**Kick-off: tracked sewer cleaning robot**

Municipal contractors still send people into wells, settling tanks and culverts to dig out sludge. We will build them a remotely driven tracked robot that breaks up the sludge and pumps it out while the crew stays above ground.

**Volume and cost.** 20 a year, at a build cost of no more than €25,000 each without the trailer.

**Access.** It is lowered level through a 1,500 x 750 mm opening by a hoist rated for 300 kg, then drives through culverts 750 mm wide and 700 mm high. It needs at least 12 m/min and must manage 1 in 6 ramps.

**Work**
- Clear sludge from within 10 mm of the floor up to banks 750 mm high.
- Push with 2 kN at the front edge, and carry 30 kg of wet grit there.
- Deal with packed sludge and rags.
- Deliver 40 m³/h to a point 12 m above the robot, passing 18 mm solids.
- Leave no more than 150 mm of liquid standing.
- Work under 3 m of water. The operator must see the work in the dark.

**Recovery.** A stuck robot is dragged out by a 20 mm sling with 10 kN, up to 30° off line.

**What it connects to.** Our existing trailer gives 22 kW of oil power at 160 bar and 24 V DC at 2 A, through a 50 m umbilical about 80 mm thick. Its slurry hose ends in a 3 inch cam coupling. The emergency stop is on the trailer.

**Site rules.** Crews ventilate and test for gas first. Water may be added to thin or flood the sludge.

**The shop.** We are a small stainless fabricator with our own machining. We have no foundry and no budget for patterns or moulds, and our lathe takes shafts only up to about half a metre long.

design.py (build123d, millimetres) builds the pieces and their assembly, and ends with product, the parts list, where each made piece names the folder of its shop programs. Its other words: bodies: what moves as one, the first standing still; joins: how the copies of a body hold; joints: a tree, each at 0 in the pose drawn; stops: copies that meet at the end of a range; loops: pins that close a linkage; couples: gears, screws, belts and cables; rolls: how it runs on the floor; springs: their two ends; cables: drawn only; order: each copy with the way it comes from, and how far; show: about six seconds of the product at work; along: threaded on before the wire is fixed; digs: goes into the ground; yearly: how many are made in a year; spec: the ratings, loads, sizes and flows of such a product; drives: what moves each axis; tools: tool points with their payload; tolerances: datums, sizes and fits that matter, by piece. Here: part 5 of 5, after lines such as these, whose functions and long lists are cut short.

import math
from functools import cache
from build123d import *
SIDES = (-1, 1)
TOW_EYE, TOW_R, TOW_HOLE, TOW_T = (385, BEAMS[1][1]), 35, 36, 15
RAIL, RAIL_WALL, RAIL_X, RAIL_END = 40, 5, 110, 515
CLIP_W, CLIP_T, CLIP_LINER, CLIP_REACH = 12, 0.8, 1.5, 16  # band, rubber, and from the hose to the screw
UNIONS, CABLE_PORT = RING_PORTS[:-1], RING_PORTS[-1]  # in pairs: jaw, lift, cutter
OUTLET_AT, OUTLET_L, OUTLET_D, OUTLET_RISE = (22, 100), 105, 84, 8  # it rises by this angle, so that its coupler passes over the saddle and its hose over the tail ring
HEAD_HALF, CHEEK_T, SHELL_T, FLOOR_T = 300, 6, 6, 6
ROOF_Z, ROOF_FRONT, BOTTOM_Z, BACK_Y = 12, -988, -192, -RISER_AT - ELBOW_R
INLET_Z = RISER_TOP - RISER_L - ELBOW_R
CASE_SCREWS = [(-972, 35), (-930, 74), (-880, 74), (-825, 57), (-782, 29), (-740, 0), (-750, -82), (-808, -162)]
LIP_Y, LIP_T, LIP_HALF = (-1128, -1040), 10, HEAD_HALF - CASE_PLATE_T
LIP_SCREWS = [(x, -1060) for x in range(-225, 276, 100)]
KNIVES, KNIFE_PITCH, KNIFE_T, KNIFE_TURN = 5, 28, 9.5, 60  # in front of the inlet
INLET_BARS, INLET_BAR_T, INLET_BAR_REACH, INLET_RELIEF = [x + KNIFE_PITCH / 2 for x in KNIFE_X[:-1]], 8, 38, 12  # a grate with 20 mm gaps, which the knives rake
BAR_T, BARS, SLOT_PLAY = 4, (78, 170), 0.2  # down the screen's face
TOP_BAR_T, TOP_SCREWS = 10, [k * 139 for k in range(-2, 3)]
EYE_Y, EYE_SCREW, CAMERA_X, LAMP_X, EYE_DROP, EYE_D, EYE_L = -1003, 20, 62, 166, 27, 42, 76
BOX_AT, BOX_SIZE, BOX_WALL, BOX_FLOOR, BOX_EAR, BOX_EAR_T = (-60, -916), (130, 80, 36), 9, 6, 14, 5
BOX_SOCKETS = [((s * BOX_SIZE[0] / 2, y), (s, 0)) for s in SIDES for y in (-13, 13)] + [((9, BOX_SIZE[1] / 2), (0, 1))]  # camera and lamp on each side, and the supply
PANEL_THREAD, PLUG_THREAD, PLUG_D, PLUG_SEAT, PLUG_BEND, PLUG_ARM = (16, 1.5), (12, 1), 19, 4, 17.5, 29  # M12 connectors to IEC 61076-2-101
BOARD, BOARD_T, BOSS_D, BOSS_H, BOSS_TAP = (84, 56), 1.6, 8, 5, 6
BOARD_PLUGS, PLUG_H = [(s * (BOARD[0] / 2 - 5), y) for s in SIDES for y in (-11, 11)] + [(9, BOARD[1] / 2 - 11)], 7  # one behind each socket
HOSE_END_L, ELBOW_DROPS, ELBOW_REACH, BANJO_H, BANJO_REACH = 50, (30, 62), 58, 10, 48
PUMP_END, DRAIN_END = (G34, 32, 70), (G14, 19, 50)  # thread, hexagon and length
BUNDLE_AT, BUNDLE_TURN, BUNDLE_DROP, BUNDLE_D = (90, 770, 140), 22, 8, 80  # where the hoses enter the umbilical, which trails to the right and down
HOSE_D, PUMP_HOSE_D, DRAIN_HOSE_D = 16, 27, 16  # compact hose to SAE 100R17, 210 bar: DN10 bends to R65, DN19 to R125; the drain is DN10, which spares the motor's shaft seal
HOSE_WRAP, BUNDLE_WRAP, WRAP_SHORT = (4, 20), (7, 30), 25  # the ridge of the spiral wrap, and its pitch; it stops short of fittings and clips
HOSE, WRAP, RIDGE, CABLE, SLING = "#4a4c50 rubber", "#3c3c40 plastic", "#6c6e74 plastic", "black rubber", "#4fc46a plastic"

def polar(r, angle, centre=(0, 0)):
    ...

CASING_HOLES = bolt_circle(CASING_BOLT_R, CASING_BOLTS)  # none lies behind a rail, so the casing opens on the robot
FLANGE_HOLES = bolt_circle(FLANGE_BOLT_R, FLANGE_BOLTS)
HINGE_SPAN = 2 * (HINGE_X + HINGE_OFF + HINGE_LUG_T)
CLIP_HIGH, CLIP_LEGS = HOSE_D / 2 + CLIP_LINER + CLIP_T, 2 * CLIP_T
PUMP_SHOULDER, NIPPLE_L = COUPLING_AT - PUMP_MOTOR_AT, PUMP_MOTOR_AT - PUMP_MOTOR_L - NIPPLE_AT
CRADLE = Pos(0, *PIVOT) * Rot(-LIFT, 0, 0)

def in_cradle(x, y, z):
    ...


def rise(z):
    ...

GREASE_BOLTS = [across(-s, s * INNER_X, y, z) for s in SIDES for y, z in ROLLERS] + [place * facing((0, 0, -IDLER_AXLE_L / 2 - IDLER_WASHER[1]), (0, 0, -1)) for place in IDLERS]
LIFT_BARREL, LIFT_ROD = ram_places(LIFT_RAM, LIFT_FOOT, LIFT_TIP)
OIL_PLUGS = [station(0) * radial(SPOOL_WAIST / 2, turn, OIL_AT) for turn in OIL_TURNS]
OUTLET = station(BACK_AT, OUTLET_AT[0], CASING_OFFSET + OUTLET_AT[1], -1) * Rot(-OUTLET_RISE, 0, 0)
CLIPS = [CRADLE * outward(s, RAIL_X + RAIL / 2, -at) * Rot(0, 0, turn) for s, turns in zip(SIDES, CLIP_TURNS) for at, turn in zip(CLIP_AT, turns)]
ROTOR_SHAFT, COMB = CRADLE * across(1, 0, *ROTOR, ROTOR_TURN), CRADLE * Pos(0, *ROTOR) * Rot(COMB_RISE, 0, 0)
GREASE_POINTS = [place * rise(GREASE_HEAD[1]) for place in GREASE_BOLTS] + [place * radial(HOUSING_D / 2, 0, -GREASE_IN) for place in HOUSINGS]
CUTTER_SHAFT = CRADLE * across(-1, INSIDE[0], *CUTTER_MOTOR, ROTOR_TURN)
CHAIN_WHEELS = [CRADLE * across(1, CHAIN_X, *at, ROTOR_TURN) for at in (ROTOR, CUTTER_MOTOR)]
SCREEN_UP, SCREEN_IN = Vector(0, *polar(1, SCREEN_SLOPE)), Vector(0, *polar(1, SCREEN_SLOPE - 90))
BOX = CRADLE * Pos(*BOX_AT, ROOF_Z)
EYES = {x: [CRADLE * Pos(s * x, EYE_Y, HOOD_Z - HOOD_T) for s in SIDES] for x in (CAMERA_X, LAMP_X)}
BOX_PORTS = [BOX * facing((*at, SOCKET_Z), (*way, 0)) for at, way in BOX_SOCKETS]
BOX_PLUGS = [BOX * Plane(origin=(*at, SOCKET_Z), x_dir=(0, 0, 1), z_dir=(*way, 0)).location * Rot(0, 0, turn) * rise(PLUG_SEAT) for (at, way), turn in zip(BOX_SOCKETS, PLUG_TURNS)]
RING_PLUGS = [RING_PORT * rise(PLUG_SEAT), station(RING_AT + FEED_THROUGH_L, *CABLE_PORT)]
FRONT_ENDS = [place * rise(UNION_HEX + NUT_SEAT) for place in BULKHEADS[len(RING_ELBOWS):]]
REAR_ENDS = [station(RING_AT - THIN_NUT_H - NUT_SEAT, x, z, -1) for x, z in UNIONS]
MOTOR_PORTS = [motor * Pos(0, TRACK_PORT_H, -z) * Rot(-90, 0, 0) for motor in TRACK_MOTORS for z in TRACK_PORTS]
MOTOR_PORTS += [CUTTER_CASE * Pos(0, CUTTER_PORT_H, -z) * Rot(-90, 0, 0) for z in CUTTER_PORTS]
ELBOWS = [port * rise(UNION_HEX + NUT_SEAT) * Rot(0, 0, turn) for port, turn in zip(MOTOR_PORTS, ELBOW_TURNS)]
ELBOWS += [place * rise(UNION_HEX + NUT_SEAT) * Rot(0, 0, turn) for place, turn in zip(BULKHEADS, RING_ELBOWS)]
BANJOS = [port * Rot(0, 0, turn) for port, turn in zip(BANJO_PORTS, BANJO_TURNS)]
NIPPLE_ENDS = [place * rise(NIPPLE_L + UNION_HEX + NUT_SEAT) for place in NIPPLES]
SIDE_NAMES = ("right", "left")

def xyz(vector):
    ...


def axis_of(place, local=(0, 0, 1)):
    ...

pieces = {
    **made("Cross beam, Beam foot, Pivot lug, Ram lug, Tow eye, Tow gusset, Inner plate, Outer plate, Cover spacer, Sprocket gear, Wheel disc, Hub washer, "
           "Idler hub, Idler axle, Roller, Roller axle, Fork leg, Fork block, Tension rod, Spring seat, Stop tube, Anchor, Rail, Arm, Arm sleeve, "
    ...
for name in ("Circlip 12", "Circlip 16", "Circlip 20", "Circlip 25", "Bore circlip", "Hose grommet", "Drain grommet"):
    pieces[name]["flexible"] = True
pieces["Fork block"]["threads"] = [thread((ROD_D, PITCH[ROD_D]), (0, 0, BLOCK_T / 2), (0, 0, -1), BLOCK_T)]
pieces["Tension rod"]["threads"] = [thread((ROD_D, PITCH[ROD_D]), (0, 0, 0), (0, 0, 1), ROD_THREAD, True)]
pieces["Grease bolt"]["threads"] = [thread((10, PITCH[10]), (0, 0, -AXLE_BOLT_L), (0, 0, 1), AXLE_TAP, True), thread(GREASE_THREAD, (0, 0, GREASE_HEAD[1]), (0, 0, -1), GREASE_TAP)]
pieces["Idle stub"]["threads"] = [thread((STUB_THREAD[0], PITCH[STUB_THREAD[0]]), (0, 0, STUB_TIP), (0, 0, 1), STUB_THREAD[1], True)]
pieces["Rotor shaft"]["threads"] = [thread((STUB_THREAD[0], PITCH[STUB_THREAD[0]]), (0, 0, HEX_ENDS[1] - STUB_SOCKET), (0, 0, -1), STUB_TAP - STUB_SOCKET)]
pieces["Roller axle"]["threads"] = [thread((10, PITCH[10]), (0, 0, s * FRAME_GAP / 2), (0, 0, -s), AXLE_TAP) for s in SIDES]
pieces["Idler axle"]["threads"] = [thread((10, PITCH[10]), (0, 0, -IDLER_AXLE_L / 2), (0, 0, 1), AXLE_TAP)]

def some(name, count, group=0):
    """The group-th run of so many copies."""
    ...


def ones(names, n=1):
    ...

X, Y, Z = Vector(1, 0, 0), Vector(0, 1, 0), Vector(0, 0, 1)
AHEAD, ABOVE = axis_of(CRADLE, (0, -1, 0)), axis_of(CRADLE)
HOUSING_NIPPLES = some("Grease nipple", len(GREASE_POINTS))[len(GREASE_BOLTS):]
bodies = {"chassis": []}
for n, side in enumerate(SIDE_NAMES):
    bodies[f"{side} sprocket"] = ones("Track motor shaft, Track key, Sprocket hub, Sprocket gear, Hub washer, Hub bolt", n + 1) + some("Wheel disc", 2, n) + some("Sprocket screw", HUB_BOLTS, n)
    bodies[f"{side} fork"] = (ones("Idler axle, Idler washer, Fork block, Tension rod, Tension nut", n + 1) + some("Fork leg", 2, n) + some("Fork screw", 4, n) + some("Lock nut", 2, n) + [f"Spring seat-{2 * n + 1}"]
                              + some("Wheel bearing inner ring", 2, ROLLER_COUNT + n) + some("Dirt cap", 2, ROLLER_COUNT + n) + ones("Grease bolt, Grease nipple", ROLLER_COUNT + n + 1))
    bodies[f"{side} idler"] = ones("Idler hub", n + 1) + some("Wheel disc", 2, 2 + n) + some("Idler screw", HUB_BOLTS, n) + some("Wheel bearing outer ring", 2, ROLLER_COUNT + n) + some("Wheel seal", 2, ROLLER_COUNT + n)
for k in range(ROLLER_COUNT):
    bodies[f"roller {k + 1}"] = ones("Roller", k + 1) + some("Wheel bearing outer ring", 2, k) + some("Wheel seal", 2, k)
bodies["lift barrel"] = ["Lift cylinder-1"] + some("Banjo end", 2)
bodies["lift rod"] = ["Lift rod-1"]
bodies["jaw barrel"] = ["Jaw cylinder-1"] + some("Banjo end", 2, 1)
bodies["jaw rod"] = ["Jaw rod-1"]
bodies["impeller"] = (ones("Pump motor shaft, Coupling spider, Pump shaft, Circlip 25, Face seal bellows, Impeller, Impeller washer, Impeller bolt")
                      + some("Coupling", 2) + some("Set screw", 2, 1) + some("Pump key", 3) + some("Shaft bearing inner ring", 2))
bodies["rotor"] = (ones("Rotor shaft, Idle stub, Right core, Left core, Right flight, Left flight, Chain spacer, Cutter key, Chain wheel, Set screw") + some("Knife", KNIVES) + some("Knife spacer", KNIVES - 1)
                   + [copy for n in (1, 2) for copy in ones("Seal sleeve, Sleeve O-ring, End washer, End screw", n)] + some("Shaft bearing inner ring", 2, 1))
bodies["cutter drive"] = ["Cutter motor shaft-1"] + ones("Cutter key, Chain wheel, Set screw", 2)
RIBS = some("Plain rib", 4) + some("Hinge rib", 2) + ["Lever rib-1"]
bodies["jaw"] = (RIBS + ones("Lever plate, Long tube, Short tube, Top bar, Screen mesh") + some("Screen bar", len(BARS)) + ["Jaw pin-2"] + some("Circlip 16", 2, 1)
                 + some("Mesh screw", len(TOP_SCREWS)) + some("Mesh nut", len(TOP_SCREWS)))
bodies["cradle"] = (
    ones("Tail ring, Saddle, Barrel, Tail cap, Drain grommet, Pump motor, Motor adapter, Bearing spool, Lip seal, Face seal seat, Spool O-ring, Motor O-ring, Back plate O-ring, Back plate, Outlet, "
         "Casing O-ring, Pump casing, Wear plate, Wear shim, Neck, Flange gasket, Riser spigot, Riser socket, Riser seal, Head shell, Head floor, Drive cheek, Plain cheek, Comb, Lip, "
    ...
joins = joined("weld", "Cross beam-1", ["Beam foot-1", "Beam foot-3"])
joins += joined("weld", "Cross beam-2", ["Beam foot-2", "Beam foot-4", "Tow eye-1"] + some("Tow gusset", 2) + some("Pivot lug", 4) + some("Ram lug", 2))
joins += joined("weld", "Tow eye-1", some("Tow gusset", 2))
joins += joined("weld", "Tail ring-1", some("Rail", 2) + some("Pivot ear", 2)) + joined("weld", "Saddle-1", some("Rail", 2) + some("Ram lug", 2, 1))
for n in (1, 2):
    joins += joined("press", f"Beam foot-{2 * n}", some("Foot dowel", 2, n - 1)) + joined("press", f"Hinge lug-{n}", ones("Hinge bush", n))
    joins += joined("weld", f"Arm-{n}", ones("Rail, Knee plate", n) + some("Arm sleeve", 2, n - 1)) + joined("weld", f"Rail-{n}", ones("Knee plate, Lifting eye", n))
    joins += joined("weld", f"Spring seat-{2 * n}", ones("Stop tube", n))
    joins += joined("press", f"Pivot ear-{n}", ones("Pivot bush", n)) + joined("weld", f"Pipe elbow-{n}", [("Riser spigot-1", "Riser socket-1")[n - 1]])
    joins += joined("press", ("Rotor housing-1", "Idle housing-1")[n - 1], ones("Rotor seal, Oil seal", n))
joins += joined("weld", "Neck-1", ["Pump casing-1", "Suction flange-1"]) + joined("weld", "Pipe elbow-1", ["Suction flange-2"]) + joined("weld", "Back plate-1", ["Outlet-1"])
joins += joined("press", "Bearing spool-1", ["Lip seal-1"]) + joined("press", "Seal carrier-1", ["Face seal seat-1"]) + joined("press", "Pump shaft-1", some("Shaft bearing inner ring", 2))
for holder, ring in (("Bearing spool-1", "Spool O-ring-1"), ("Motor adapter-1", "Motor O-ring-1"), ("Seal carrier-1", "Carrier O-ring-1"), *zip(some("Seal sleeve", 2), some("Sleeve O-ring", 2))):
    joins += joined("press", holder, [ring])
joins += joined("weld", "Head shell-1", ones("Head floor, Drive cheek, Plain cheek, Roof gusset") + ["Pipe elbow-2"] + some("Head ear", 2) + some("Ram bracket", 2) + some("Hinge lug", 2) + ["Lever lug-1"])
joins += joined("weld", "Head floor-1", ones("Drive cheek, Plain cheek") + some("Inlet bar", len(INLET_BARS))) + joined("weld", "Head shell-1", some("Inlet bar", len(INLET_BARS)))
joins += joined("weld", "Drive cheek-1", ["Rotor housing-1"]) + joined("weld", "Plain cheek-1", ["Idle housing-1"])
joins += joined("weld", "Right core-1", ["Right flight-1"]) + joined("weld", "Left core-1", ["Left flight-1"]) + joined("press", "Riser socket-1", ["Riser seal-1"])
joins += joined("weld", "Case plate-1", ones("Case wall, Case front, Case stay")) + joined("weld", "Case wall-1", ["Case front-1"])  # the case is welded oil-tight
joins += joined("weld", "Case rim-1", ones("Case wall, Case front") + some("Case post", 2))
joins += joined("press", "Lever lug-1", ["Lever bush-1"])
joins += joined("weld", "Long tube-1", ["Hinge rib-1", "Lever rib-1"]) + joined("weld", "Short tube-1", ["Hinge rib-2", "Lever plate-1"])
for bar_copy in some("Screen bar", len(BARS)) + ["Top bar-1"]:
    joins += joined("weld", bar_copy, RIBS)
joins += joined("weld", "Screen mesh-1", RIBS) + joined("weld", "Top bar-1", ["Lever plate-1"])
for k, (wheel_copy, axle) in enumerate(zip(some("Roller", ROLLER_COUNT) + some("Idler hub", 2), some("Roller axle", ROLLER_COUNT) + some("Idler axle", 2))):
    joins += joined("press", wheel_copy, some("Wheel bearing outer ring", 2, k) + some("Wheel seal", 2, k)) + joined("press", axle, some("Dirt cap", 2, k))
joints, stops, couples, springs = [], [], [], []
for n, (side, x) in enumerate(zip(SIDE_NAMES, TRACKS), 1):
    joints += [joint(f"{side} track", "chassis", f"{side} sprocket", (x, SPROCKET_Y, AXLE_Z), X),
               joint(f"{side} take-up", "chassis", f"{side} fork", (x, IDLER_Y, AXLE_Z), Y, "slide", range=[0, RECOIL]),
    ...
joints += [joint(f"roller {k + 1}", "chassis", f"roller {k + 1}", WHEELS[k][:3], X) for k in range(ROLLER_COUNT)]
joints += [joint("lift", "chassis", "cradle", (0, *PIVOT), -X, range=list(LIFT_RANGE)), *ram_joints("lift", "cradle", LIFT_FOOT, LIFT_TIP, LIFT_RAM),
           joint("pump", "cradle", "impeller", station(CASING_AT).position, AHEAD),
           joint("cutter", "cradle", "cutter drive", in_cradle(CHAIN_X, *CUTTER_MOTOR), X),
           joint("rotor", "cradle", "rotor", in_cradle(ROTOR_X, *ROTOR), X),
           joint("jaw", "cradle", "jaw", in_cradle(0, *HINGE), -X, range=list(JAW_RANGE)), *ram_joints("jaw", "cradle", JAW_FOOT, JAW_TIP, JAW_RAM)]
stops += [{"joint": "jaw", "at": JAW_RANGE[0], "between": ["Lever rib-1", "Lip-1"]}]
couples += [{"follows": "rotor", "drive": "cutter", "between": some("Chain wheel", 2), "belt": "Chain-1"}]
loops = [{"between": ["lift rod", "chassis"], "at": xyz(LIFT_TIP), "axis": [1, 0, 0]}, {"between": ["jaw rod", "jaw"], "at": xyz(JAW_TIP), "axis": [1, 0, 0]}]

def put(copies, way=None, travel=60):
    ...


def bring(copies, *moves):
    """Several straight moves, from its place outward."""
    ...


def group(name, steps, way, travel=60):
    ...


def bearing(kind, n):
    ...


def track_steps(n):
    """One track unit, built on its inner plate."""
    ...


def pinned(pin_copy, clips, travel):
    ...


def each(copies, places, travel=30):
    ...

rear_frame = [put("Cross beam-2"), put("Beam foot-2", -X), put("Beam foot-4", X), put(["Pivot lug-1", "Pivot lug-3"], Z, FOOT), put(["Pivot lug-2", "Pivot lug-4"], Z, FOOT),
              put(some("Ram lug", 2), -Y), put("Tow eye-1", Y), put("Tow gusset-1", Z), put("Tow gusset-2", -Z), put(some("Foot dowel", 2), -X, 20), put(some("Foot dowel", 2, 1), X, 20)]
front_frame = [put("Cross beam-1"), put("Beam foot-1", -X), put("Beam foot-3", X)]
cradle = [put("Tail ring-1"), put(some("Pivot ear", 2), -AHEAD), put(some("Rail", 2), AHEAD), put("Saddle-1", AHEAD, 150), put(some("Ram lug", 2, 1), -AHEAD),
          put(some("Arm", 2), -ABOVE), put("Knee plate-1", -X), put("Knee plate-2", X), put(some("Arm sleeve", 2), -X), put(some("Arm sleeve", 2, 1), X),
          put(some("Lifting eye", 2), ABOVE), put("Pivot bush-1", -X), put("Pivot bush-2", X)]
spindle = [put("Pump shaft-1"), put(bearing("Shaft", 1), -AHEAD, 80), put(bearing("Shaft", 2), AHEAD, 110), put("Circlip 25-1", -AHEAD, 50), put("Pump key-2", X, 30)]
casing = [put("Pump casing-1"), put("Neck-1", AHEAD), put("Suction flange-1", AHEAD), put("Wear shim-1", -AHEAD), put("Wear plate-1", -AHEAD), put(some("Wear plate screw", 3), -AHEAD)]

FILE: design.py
pump = [put("Bearing spool-1"), put("Lip seal-1", -AHEAD, 90), *group("spindle", spindle, -AHEAD, 160), put("Bore circlip-1", -AHEAD),
        *group("seal carrier", [put("Seal carrier-1"), put("Face seal seat-1", AHEAD), put("Carrier O-ring-1", AHEAD, 15)], AHEAD, 80),
        *each(some("Oil plug", 2), OIL_PLUGS), put("Back plate O-ring-1", AHEAD), *group("back plate", [put("Back plate-1"), put("Outlet-1", -AHEAD)], AHEAD), put(some("Back plate screw", 4), AHEAD),
        put("Face seal bellows-1", AHEAD), put("Pump key-3", X, 200), put("Impeller-1", AHEAD), put("Impeller washer-1", AHEAD), put("Impeller bolt-1", AHEAD),
        put("Coupling-2", -AHEAD), put("Set screw-4", -ABOVE, 20)]
pump_motor = [put(ones("Pump motor, Pump motor shaft")), put("Pump key-1", X, 10), put("Coupling-1", AHEAD), put("Set screw-3", ABOVE, 20), put("Coupling spider-1", AHEAD)]
cutters = [put("Right core-1"), put("Right flight-1", -X, 150), put("Knife-1", X)] + [put(copy, X) for k in range(1, KNIVES) for copy in (f"Knife spacer-{k}", f"Knife-{k + 1}")]
cutters += group("left auger", [put("Left core-1"), put("Left flight-1", X, 200)], X)
case = [put("Case plate-1"), put("Case stay-1", X), put("Case front-1", X), put("Case wall-1", X), *group("case rim", [put("Case rim-1"), put(some("Case post", 2), -X)], X)]
screen_in = axis_of(CRADLE, SCREEN_IN)
jaw = [put(RIBS), put(some("Screen bar", len(BARS)) + ["Top bar-1"], screen_in), put(ones("Lever plate, Long tube"), axis_of(CRADLE, SCREEN_UP)), put("Short tube-1", ABOVE),
       put("Screen mesh-1", screen_in), put(some("Mesh screw", len(TOP_SCREWS)), -screen_in), put(some("Mesh nut", len(TOP_SCREWS)), screen_in)]
EYE_LEADS = [(name, n) for n in (1, 2) for name in ("Camera", "Lamp")]
box = [put("Board box-1"), *each([f"{name} socket-{n}" for name, n in EYE_LEADS] + ["Supply socket-1"], BOX_PORTS), put("Head board-1", ABOVE), put(some("Board screw", 4), ABOVE),
       put("Lid O-ring-1", ABOVE), put("Box lid-1", ABOVE), put(some("Lid screw", 4), ABOVE)]
hood = [put("Hood-1"), *[put(ones(f"{name}, {name} window", n), -ABOVE) for name in ("Camera", "Lamp") for n in (1, 2)], put(some("Eye screw", 8), ABOVE)]
head = [put("Head shell-1"), put("Roof gusset-1", AHEAD, 120), put("Pipe elbow-2", -AHEAD), put("Riser socket-1", ABOVE), put("Head floor-1", -ABOVE),
        *[put(copy, AHEAD, 120) for copy in some("Inlet bar", len(INLET_BARS))],
        *group("drive cheek", [put("Drive cheek-1"), put("Rotor housing-1", X)], -X), *group("plain cheek", [put("Plain cheek-1"), put("Idle housing-1", -X)], X),
        put(some("Head ear", 2), -AHEAD), put(some("Ram bracket", 2), -AHEAD), put(some("Hinge lug", 2) + ["Lever lug-1"], ABOVE), put("Riser seal-1", ABOVE),
        put("Lip-1", -ABOVE), put(some("Lip screw", len(LIP_SCREWS)), -ABOVE),
        put(["Hinge bush-1", "Lever bush-1"], X, 25), put("Hinge bush-2", -X, 25)]
# the shaft is fed in through the idle housing; the comb then swings in round the knives, and so it comes out to be ground
head += [put("Comb shim-1", AHEAD, 200), *group("cutters", cutters, AHEAD, 200), *group("rotor shaft", [put("Rotor shaft-1"), put("Idle stub-1", X)], X, 600),
         {**put("Comb-1", AHEAD, 200), "turn": {"at": xyz(COMB.position), "axis": [1, 0, 0], "angle": 90}}, put(some("Comb washer", 4), -AHEAD, 30), put(some("Comb screw", 4), -AHEAD, 30)]
for n, s in enumerate(SIDES, 1):
    head += group(f"seal sleeve {n}", [put(f"Seal sleeve-{n}"), put(f"Sleeve O-ring-{n}", X * -s, 15)], X * s, 110)
    head += [put(copy, X * s, 90) for copy in ones("Rotor seal, Lantern ring, Oil seal", n) + [bearing("Shaft", n + 2)]]

head += [put("Bore circlip-2", -X), put("Chain spacer-1", -X), put("End washer-2", X), put("End screw-2", X), *each(HOUSING_NIPPLES, GREASE_POINTS[len(GREASE_BOLTS):]),
         put("Cap gasket-1", X), put("Bearing cap-1", X), put(some("Bearing cap screw", 4), X), put(some("Oil plug", 2, 1), X, 20),
         *group("cutter motor", [put(ones("Cutter motor, Cutter motor shaft")), put("Motor gasket-1", -X)], [X * 46, ABOVE * 200]), put(some("Cutter motor bolt", 4), -X),
         put("Cutter key-1", axis_of(ROTOR_SHAFT, X), 10), put("Cutter key-2", axis_of(CUTTER_SHAFT, X), 10), put(some("Chain wheel", 2), -X), put("End washer-1", -X), put("End screw-1", -X),
         *[put(f"Set screw-{n}", axis_of(place, Y), 20) for n, place in enumerate(CHAIN_WHEELS, 1)], {"put": ["Chain-1"], "in_place": "wound"},
         put("Case gasket-1", -X), *group("chain case", case, -X), put("Bonded seal-1", -X), put(some("Case screw", len(CASE_SCREWS)) + ones("Stay screw, Toe screw"), -X, 70), bring(some("Post screw", 2), X * 22, AHEAD * 250),
         *group("jaw", jaw, AHEAD, 200), *pinned("Hinge rod-1", some("Circlip 12", 2), HINGE_SPAN + 20),
         put(ones("Jaw cylinder, Jaw rod"), ABOVE), *pinned("Jaw pin-1", some("Circlip 16", 2), 45), *pinned("Jaw pin-2", some("Circlip 16", 2, 1), 45),
         *each(some("Banjo end", 2, 1), BANJOS[2:]), *group("board box", box, ABOVE), put(some("Box screw", 2), ABOVE),
         *each([f"{name} plug-{n}" for name, n in EYE_LEADS] + ["Supply plug-1"], BOX_PORTS, 12),
         *group("hood", hood, ABOVE, 120), put(some("Hood screw", 4), ABOVE)]
cradle += [*group("pump", pump, AHEAD, 300), put("Spool O-ring-1", -AHEAD, 15),
           *group("motor adapter", [put("Motor adapter-1"), put("Motor O-ring-1", -AHEAD, 15)], [AHEAD * -70, ABOVE * 250]), put(some("Adapter screw", 4), -AHEAD, 140),
           *group("pump motor", pump_motor, -AHEAD, 400), put(some("Pump motor screw", 2), -AHEAD),
           put("Casing O-ring-1", AHEAD), *group("casing", casing, AHEAD),
           *[bring(f"Casing screw-{k}", AHEAD * -30, X * math.copysign(200, x) if abs(x) > RAIL_X else ABOVE * math.copysign(200, z)) for k, (x, z) in enumerate(CASING_HOLES, 1)],
           put("Flange gasket-1", AHEAD, 150), *group("suction bend", [put("Pipe elbow-1"), put("Suction flange-2", -AHEAD), put("Riser spigot-1", -ABOVE)], AHEAD, 150),
           *[bring(f"Flange bolt-{k}", AHEAD * 37, X * math.copysign(200, x)) for k, (x, _) in enumerate(FLANGE_HOLES, 1)],
           *[bring(f"Flange nut-{k}", AHEAD * -16, X * math.copysign(200, x)) for k, (x, _) in enumerate(FLANGE_HOLES, 1)],
           put(some("Bulkhead union", len(UNIONS)), AHEAD), put(some("Bulkhead nut", len(UNIONS)), -AHEAD), put("Feed-through-1", -AHEAD), put("Head plug-1", AHEAD, 20),
           put(some("Hose end", len(FRONT_ENDS)), AHEAD, 20), put("Short hose elbow-4", AHEAD, 20), put("Long hose elbow-4", AHEAD, 20),
           *each([ones("Hose clip, Hose clip liner", n + 1) for n in range(len(CLIPS))], CLIPS), *each(some("Clip screw", len(CLIPS)), CLIPS)]
tail = [put("Barrel-1", -AHEAD, 420), *group("tail cap", [put("Tail cap-1"), put(some("Hose grommet", 2) + ["Drain grommet-1"], -AHEAD, 15)], -AHEAD, 30), put(some("Tail screw", 6), -AHEAD, 30),
        put(some("Pump nipple", 2) + ["Drain nipple-1"], -AHEAD, NIPPLE_L + 20)]
umbilical = some("Hose end", len(FRONT_ENDS + REAR_ENDS))[len(FRONT_ENDS):] + some("Pump hose end", 2) + ones("Drain hose end, Umbilical plug")
head += [put(some("Port adapter", 2, 2), ABOVE), put("Short hose elbow-3", ABOVE, 15), put("Long hose elbow-3", ABOVE, 15)]
lift_ram = [put(ones("Lift cylinder, Lift rod")), *each(some("Banjo end", 2), BANJOS)]
order = [
    *rear_frame, *group("cradle", cradle, Z, 150), *pinned("Pivot shaft-1", some("Circlip 20", 2), 60), *pinned("Pivot shaft-2", some("Circlip 20", 2, 1), 60),
    *group("lift cylinder", lift_ram, axis_of(LIFT_BARREL), 150), *pinned("Lift pin-1", some("Circlip 20", 2, 2), 60), *pinned("Lift pin-2", some("Circlip 20", 2, 3), 60),
    *group("right track", track_steps(0), -X, 250), put(some("Chassis screw", 4, 1), X, 25),
    *group("front beam", front_frame, -Z, 150), put(some("Chassis screw", 4), X, 25),
    *group("left track", track_steps(1), X, 250), put(some("Chassis screw", 8, 1), -X, 25),
    *each(some("Port adapter", 4), MOTOR_PORTS), *each(some("Short hose elbow", 2), ELBOWS[::2], 15), *each(some("Long hose elbow", 2), ELBOWS[1::2], 15),
    *group("head", head, [ABOVE * -17, AHEAD * 300]), put(some("Ear shim", 2), ABOVE), put(some("Head bolt", 2), -X, 75), put(some("Head bolt", 2, 1), X, 75),
    put(some("Head nut", 2), X, 25), put(some("Head nut", 2, 1), -X, 25), *tail, put(umbilical, -AHEAD, 20)]


# ---------------------------------------------------------------- hoses and cables
def mouth(body, place, at, way):
    """Where a hose leaves its fitting, and which way."""
    return body, (place * Pos(*at)).position, axis_of(place, way)


def straight(body, place, length=HOSE_END_L):
    return mouth(body, place, (0, 0, length), Z)


def swept(body, k):
    return mouth(body, ELBOWS[k], (ELBOW_REACH, 0, ELBOW_DROPS[k % 2]), X)


def banjo_mouth(body, k):
    return mouth(body, BANJOS[k], (BANJO_REACH, 0, BANJO_H), X)


def on_cradle(*points, body="cradle"):
    return [(body, in_cradle(*point), None) for point in points]


def on_chassis(*points):
    return [("chassis", Vector(point), None) for point in points]


def run(d, start, way, end, finish=HOSE):
    """A line from one mouth to another; between them each point takes its heading from its neighbours."""
    points, through = [start, *way, (end[0], end[1], -end[2])], []
    for k, (body, at, heading) in enumerate(points):
        if heading is None:
            heading = (at - points[k - 1][1]).normalized() + (points[k + 1][1] - at).normalized()
        through.append([body, xyz(at), xyz(heading.normalized())])
    return {"d": d, "finish": finish, "through": through}


def in_clip(k, way):
    """A hose passes through the k-th P-clip, heading that way."""
    body, at, heading = mouth("cradle", CLIPS[k], (-CLIP_REACH, 0, CLIP_HIGH), Y)
    return [(body, at, heading * math.copysign(1, heading.dot(way)))]


def in_bundle(x, z):
    return mouth("chassis", BUNDLE, (x, 0, z), -Y)


def cable_tie(at, *rim):
    """At that station, through these points (x, z) round the lines."""
    points = on_cradle(*[(x, -at, z) for x, z in rim])
    ahead = (points[1][1] - points[-1][1]).normalized()
    return run(3, ("cradle", points[0][1], ahead), points[1:], ("cradle", points[0][1], -ahead), "white plastic")


def plug_mouth(k):
    return mouth("cradle", BOX_PLUGS[k], (PLUG_ARM, 0, PLUG_BEND), X)


def socket_leads(place):
    return mouth("cradle", place, (0, 0, -BOX_WALL), -Z)


def board_plug(k):
    return mouth("cradle", BOX, (*BOARD_PLUGS[k], BOX_FLOOR + BOSS_H + BOARD_T + PLUG_H), (*BOX_SOCKETS[k][1], 0.3))


def spiral_wrap(line, first, last, ridge=HOSE_WRAP):
    """The ridge of a hose's guard, between two of the hose's points."""
    (d, pitch), r, knots = ridge, line["d"] / 2, [(Vector(at), Vector(way)) for _, at, way in line["through"][first:last + 1]]
    path = Wire([Edge.make_bezier(a, a + u * (b - a).length / 3, b - v * (b - a).length / 3, b) for (a, u), (b, v) in zip(knots, knots[1:])])
    length, out, through = path.length, knots[0][1].cross(X), []
    for k in range(int((length - 2 * WRAP_SHORT) / pitch * 4) + 1):  # a quarter turn each
        share = (WRAP_SHORT + k * pitch / 4) / length
        ahead = path % share
        out = ahead.cross(out).normalized()
        through.append([line["through"][first][0], xyz(path @ share + out * r), xyz((ahead * pitch + ahead.cross(out) * math.tau * r).normalized())])
    return {"d": d, "finish": RIDGE, "through": through}


# Oil, 160 bar, from the power pack's valves: two lines each for the track motors (4 l/min, held on slopes by counterbalance valves), the lift (2 l/min, through
#   a load-holding valve on each side of its piston), the cutter (12 l/min, with a cross-port relief) and the jaw (1 l/min; its closing side is relieved at 80 bar, so that it shuts no
#   harder than it opens); pressure, return and drain for the pump motor (81 l/min). The pack's stop button opens its motor's contactor and dumps the oil; the
#   valves centre. The pack is locked off before anyone clears the head. Every line parts from the robot at a swivel nut.
# Slurry: screen, augers, knives and inlet bars, both elbows, impeller, outlet; 23 m of head at most. The pump is a submersible one: with the cradle down it starts
#   in 370 mm of water, and draws that down to the top of its inlet, 110 mm, for as long as it gulps no air. Shallower sludge is flooded first.
#   The 3 inch slurry hose comes with the trailer. It is coupled to the outlet, passes over the barrel, and is lashed to the tail ring and strapped to the umbilical.
# 24 V, 2 A, from the control desk, through the umbilical's cable and the potted feed-through in the tail ring, which has an M12 plug on each side, to J1 of the head
#   board, fused there at 2 A. The cable has four twisted pairs: supply, RS-485, and the balanced video of each camera, which shares no wire with the lamps.
#   The supply pair is 1.5 mm2 along the umbilical's 50 m; a potted splice under the wrap joins it to the 0.5 mm2 cores of the plug's tail.
#   24 V, 0.9 A: both lamps, switched and dimmed by Q1, on J2 and J3.   12 V, 0.35 A, from U1: both cameras, on J4 and J5.
#   3.3 V, 0.02 A, from U2: the controller U3, the inclinometer U4 and the RS-485 driver U5, whose bus passes the TVS array D2 at J1.
BUNDLE = Pos(BUNDLE_AT) * Rot(0, 0, BUNDLE_TURN) * Rot(-BUNDLE_DROP, 0, 0)
SLING_D, SLING_EYE, SLING_KNOT = 20, Vector(0, TOW_EYE[0] + 5, TOW_EYE[1] + 1), Vector(35, 520, 135)
CHOKE_R, CHOKE = (BUNDLE_D + BUNDLE_WRAP[0] + SLING_D) / 2, [(175, -30), (135, 5), (85, 20), (30, 25), (-30, 25), (-90, 10), (-145, -10)]  # round the umbilical, and along it
LAY_R, LAY_STEP = (BUNDLE_D - HOSE_D) / 2, 29
# Service loops: each line from the cradle is 540 to 610 mm long, some 20 mm more than it spans with the head down, and sags through this point
RING_LOOPS = [(74, 586, 142), (122, 581, 210), (146, 580, 221), (171, 579, 223), (194, 580, 217), (207, 588, 200)]
PUMP_LOOPS, DRAIN_LOOP, CABLE_LOOP = [(99, 598, 133), (145, 610, 139)], (120, 609, 146), (216, 505, 218)
TRACK_WAYS = [[(0, 474, 108), (83, 563, 93)], [(-103, 395, 241), (17, 528, 86)], [(101, 405, 200), (149, 554, 88)], [(115, 430, 241), (206, 617, 157)]]  # slack, and clear of the loops
jaw_hoses = [
    run(HOSE_D, swept("cradle", 6), on_cradle((-68, -115, 12), (7, -164, -10), (92, -251, 32), (132, -332, 32)) + in_clip(3, AHEAD)
        + on_cradle((146, -484, 22), (144, -559, 11), (129, -610, 16), (88, -688, 36)), banjo_mouth("jaw barrel", 2)),
    run(HOSE_D, swept("cradle", 7), on_cradle((-79, -140, 31), (-10, -170, -25), (81, -214, -38), (133, -283, -30)) + in_clip(2, AHEAD)
        + on_cradle((155, -490, -12), (150, -578, -8), (127, -659, 16), (89, -748, 62), (70, -802, 69)), banjo_mouth("jaw barrel", 3))]
lift_hoses = [  # clipped to the rail, 30 mm inside the belt; below it they flex by the few degrees that the cylinder swings
    run(HOSE_D, straight("cradle", FRONT_ENDS[0]), on_cradle((-46, -230, 192), (-81, -312, 160), (-119, -372, 95)) + in_clip(0, -ABOVE)
        + on_cradle((-120, -380, -75), (-90, -334, -114)), banjo_mouth("lift barrel", 1)),
    run(HOSE_D, straight("cradle", FRONT_ENDS[1]), on_cradle((-18, -231, 199), (-76, -333, 175), (-119, -396, 102)) + in_clip(1, -ABOVE)
        + on_cradle((-121, -408, -59), (-89, -372, -91)), banjo_mouth("lift barrel", 0))]
cutter_hoses = [  # they cross under the outlet, ahead of its coupler and of the lifting eyes
    run(HOSE_D, straight("cradle", FRONT_ENDS[2]), on_cradle((-16, -251, 178), (-57, -328, 162), (-65, -430, 162), (3, -490, 157), (151, -494, 189), (191, -534, 198), (194, -590, 197),
                                                             (157, -635, 188), (67, -645, 168), (-8, -637, 147), (-84, -642, 109), (-144, -682, 67)), swept("cradle", 4)),
    run(HOSE_D, straight("cradle", FRONT_ENDS[3]), on_cradle((38, -222, 178), (-44, -323, 188), (-54, -415, 177), (10, -475, 172), (144, -498, 224), (184, -539, 229), (190, -592, 221),
                                                             (153, -644, 206), (76, -676, 184), (-25, -652, 167), (-95, -661, 118), (-141, -701, 84)), swept("cradle", 5))]
umbilical_line = run(BUNDLE_D, mouth("chassis", BUNDLE, (0, 0, 0), Y), on_chassis((33, 857, 116), (-175, 989, 47)),
                     ("chassis", Vector(-242, 1060, (BUNDLE_D + BUNDLE_WRAP[0]) / 2), 2 * X - 3 * Y), WRAP)
cables = jaw_hoses + lift_hoses + cutter_hoses
# the tracks' hoses run from the umbilical to their motors, and cross no joint
cables += [run(HOSE_D, swept("chassis", 2 * n + k), on_chassis(*TRACK_WAYS[2 * n + k]), in_bundle(*polar(LAY_R, -90 + s * (k + 0.5) * LAY_STEP))) for n, s in enumerate(SIDES) for k in range(2)]
cables += [run(HOSE_D, straight("cradle", place), on_chassis(RING_LOOPS[k]), in_bundle(*polar(LAY_R, 90 + (2.5 - k) * LAY_STEP))) for k, place in enumerate(REAR_ENDS)]
cables += [run(PUMP_HOSE_D, straight("cradle", place, PUMP_END[2]), on_chassis(loop), in_bundle(s * PUMP_HOSE_D / 2, -3)) for s, place, loop in zip(SIDES, NIPPLE_ENDS, PUMP_LOOPS)]
cables += [
    run(DRAIN_HOSE_D, straight("cradle", NIPPLE_ENDS[2], DRAIN_END[2]), on_chassis(DRAIN_LOOP), in_bundle(0, DRAIN_HOSE_D)),
    run(7, in_bundle(*polar(LAY_R, -10)), on_chassis(CABLE_LOOP), straight("cradle", RING_PLUGS[0], PLUG_BEND + PLUG_ARM), CABLE),
    run(7, straight("cradle", RING_PLUGS[1], PLUG_BEND + PLUG_ARM),
        on_cradle((116, -231, 104), (129, -346, 76), (138, -449, 47), (131, -543, 18), (114, -636, -5), (88, -735, -11), (43, -823, 11)), plug_mouth(4), CABLE),
    *[run(5, mouth("cradle", place, (0, EYE_L / 2 + 10, -EYE_DROP), Y), on_cradle(*way), plug_mouth(k), CABLE) for k, (place, way) in enumerate((
        (EYES[CAMERA_X][0], [(-84, -920, 94), (-130, -925, 90)]), (EYES[LAMP_X][0], [(-150, -912, 82)]),
        (EYES[CAMERA_X][1], [(40, -923, 87)]), (EYES[LAMP_X][1], [(135, -916, 95), (52, -896, 92)])))],
    *[run(4, socket_leads(place), [], board_plug(k), CABLE) for k, place in enumerate(BOX_PORTS)],
    umbilical_line, spiral_wrap(umbilical_line, 0, 3, BUNDLE_WRAP),
    *[spiral_wrap(hose, first, last) for hose in jaw_hoses for first, last in ((0, 4), (6, len(hose["through"]) - 1))],
    *[spiral_wrap(hose, 0, 4) for hose in lift_hoses], *[spiral_wrap(hose, 0, len(hose["through"]) - 1) for hose in cutter_hoses],
    cable_tie(250, (-64, 190), (-26, 209), (-4, 176), (-19, 166), (-56, 177)), cable_tie(520, (129, 26), (148, 29), (158, 15), (142, 6)),
    # the sling anchors the umbilical to the tow eye and takes its pull; the loops stay slack
    run(SLING_D, ("chassis", SLING_EYE, -X),
        on_chassis((-33, 416, 158), SLING_KNOT + Z * 8, *[(BUNDLE * Rot(0, -turn, 0) * Pos(CHOKE_R, along, 0)).position for turn, along in CHOKE], SLING_KNOT - Z * 8, (41, 454, 126)),
        ("chassis", SLING_EYE, X), SLING),
    run(44, ("chassis", SLING_KNOT - Y * 14, Y), [], ("chassis", SLING_KNOT + Y * 14, -Y), SLING)]

product = {
    "name": "Tracked sewer cleaning robot",
    "yearly": 20,
    "pieces": pieces, "bodies": bodies, "joins": joins, "joints": joints, "stops": stops, "loops": loops, "couples": couples, "springs": springs, "cables": cables, "order": order,
    # rated at 140 bar and peak at 160, with the losses taken off; the cylinders at their shortest lever, the jaw's as it pulls
    "drives": [*[{"joint": f"{side} track", "by": ones("Track motor, Track motor shaft", n), "rated": 380, "peak": 430, "speed": 126, "brake": False} for n, side in enumerate(SIDE_NAMES, 1)],
               {"joint": "lift", "by": ones("Lift cylinder, Lift rod"), "rated": 1500, "peak": 1700, "speed": 10, "brake": True},
               {"joint": "jaw", "by": ones("Jaw cylinder, Jaw rod"), "rated": 235, "peak": 270, "speed": 15, "brake": False},
               {"joint": "pump", "by": ones("Pump motor, Pump motor shaft"), "rated": 60, "peak": 68, "speed": 16200, "brake": False},
               {"joint": "cutter", "by": ones("Cutter motor, Cutter motor shaft"), "rated": 190, "peak": 215, "speed": 720, "brake": False}],
    "tools": [{"on": "Head floor-1", "at": xyz(in_cradle(0, LIP_Y[1], BOTTOM_Z + FLOOR_T)), "payload_kg": 30}],
    "digs": ["Lip-1"],
    "tolerances": {"together": [["Inner plate", "Beam foot"]]},
    # the sprockets roll on the inside of the belts, and the belts on the floor
    "rolls": {"along": [0, -1, 0], "wheels": [[f"{side} track", f"Sprocket gear-{n}"] for n, side in enumerate(SIDE_NAMES, 1)]},
    "show": [{"move": {"lift": 22, "jaw": 60}, "seconds": 1.5},
             {"move": {"lift": -8, "roll": 250, "cutter": 360}, "seconds": 1.5},
             {"light": True, "move": {"jaw": 0, "roll": 450, "cutter": 1080, "pump": 1440}, "seconds": 2, "steady": True},
             {"move": {"lift": 0, "roll": 0, "cutter": 1440, "pump": 2880}, "seconds": 1.5}],
    "spec": {"grams": 250000,
             "volts": 24, "watts": 25, "ip": 68,
             "loads": [{"on": "Head floor-1", "newtons": 300, "way": [0, 0, -1]}, {"on": "Lip-1", "newtons": 2000, "way": [0, 1, 0]},
                       *[{"on": "Tow eye-1", "newtons": 10000, "way": [*xyz(polar(1, angle)), 0]} for angle in (90, 60)],
                       *[{"on": copy, "newtons": 3000, "way": [0, 0, 1]} for copy in some("Lifting eye", 2)], {"in": "Pump casing-1", "bar": 3}],
             "flows": [{"of": "water", "bar": 3, "in": xyz(in_cradle(0, BACK_Y, INLET_Z)), "bore": 25,
                        "out": xyz((OUTLET * rise(OUTLET_L - 10)).position)}]},
}
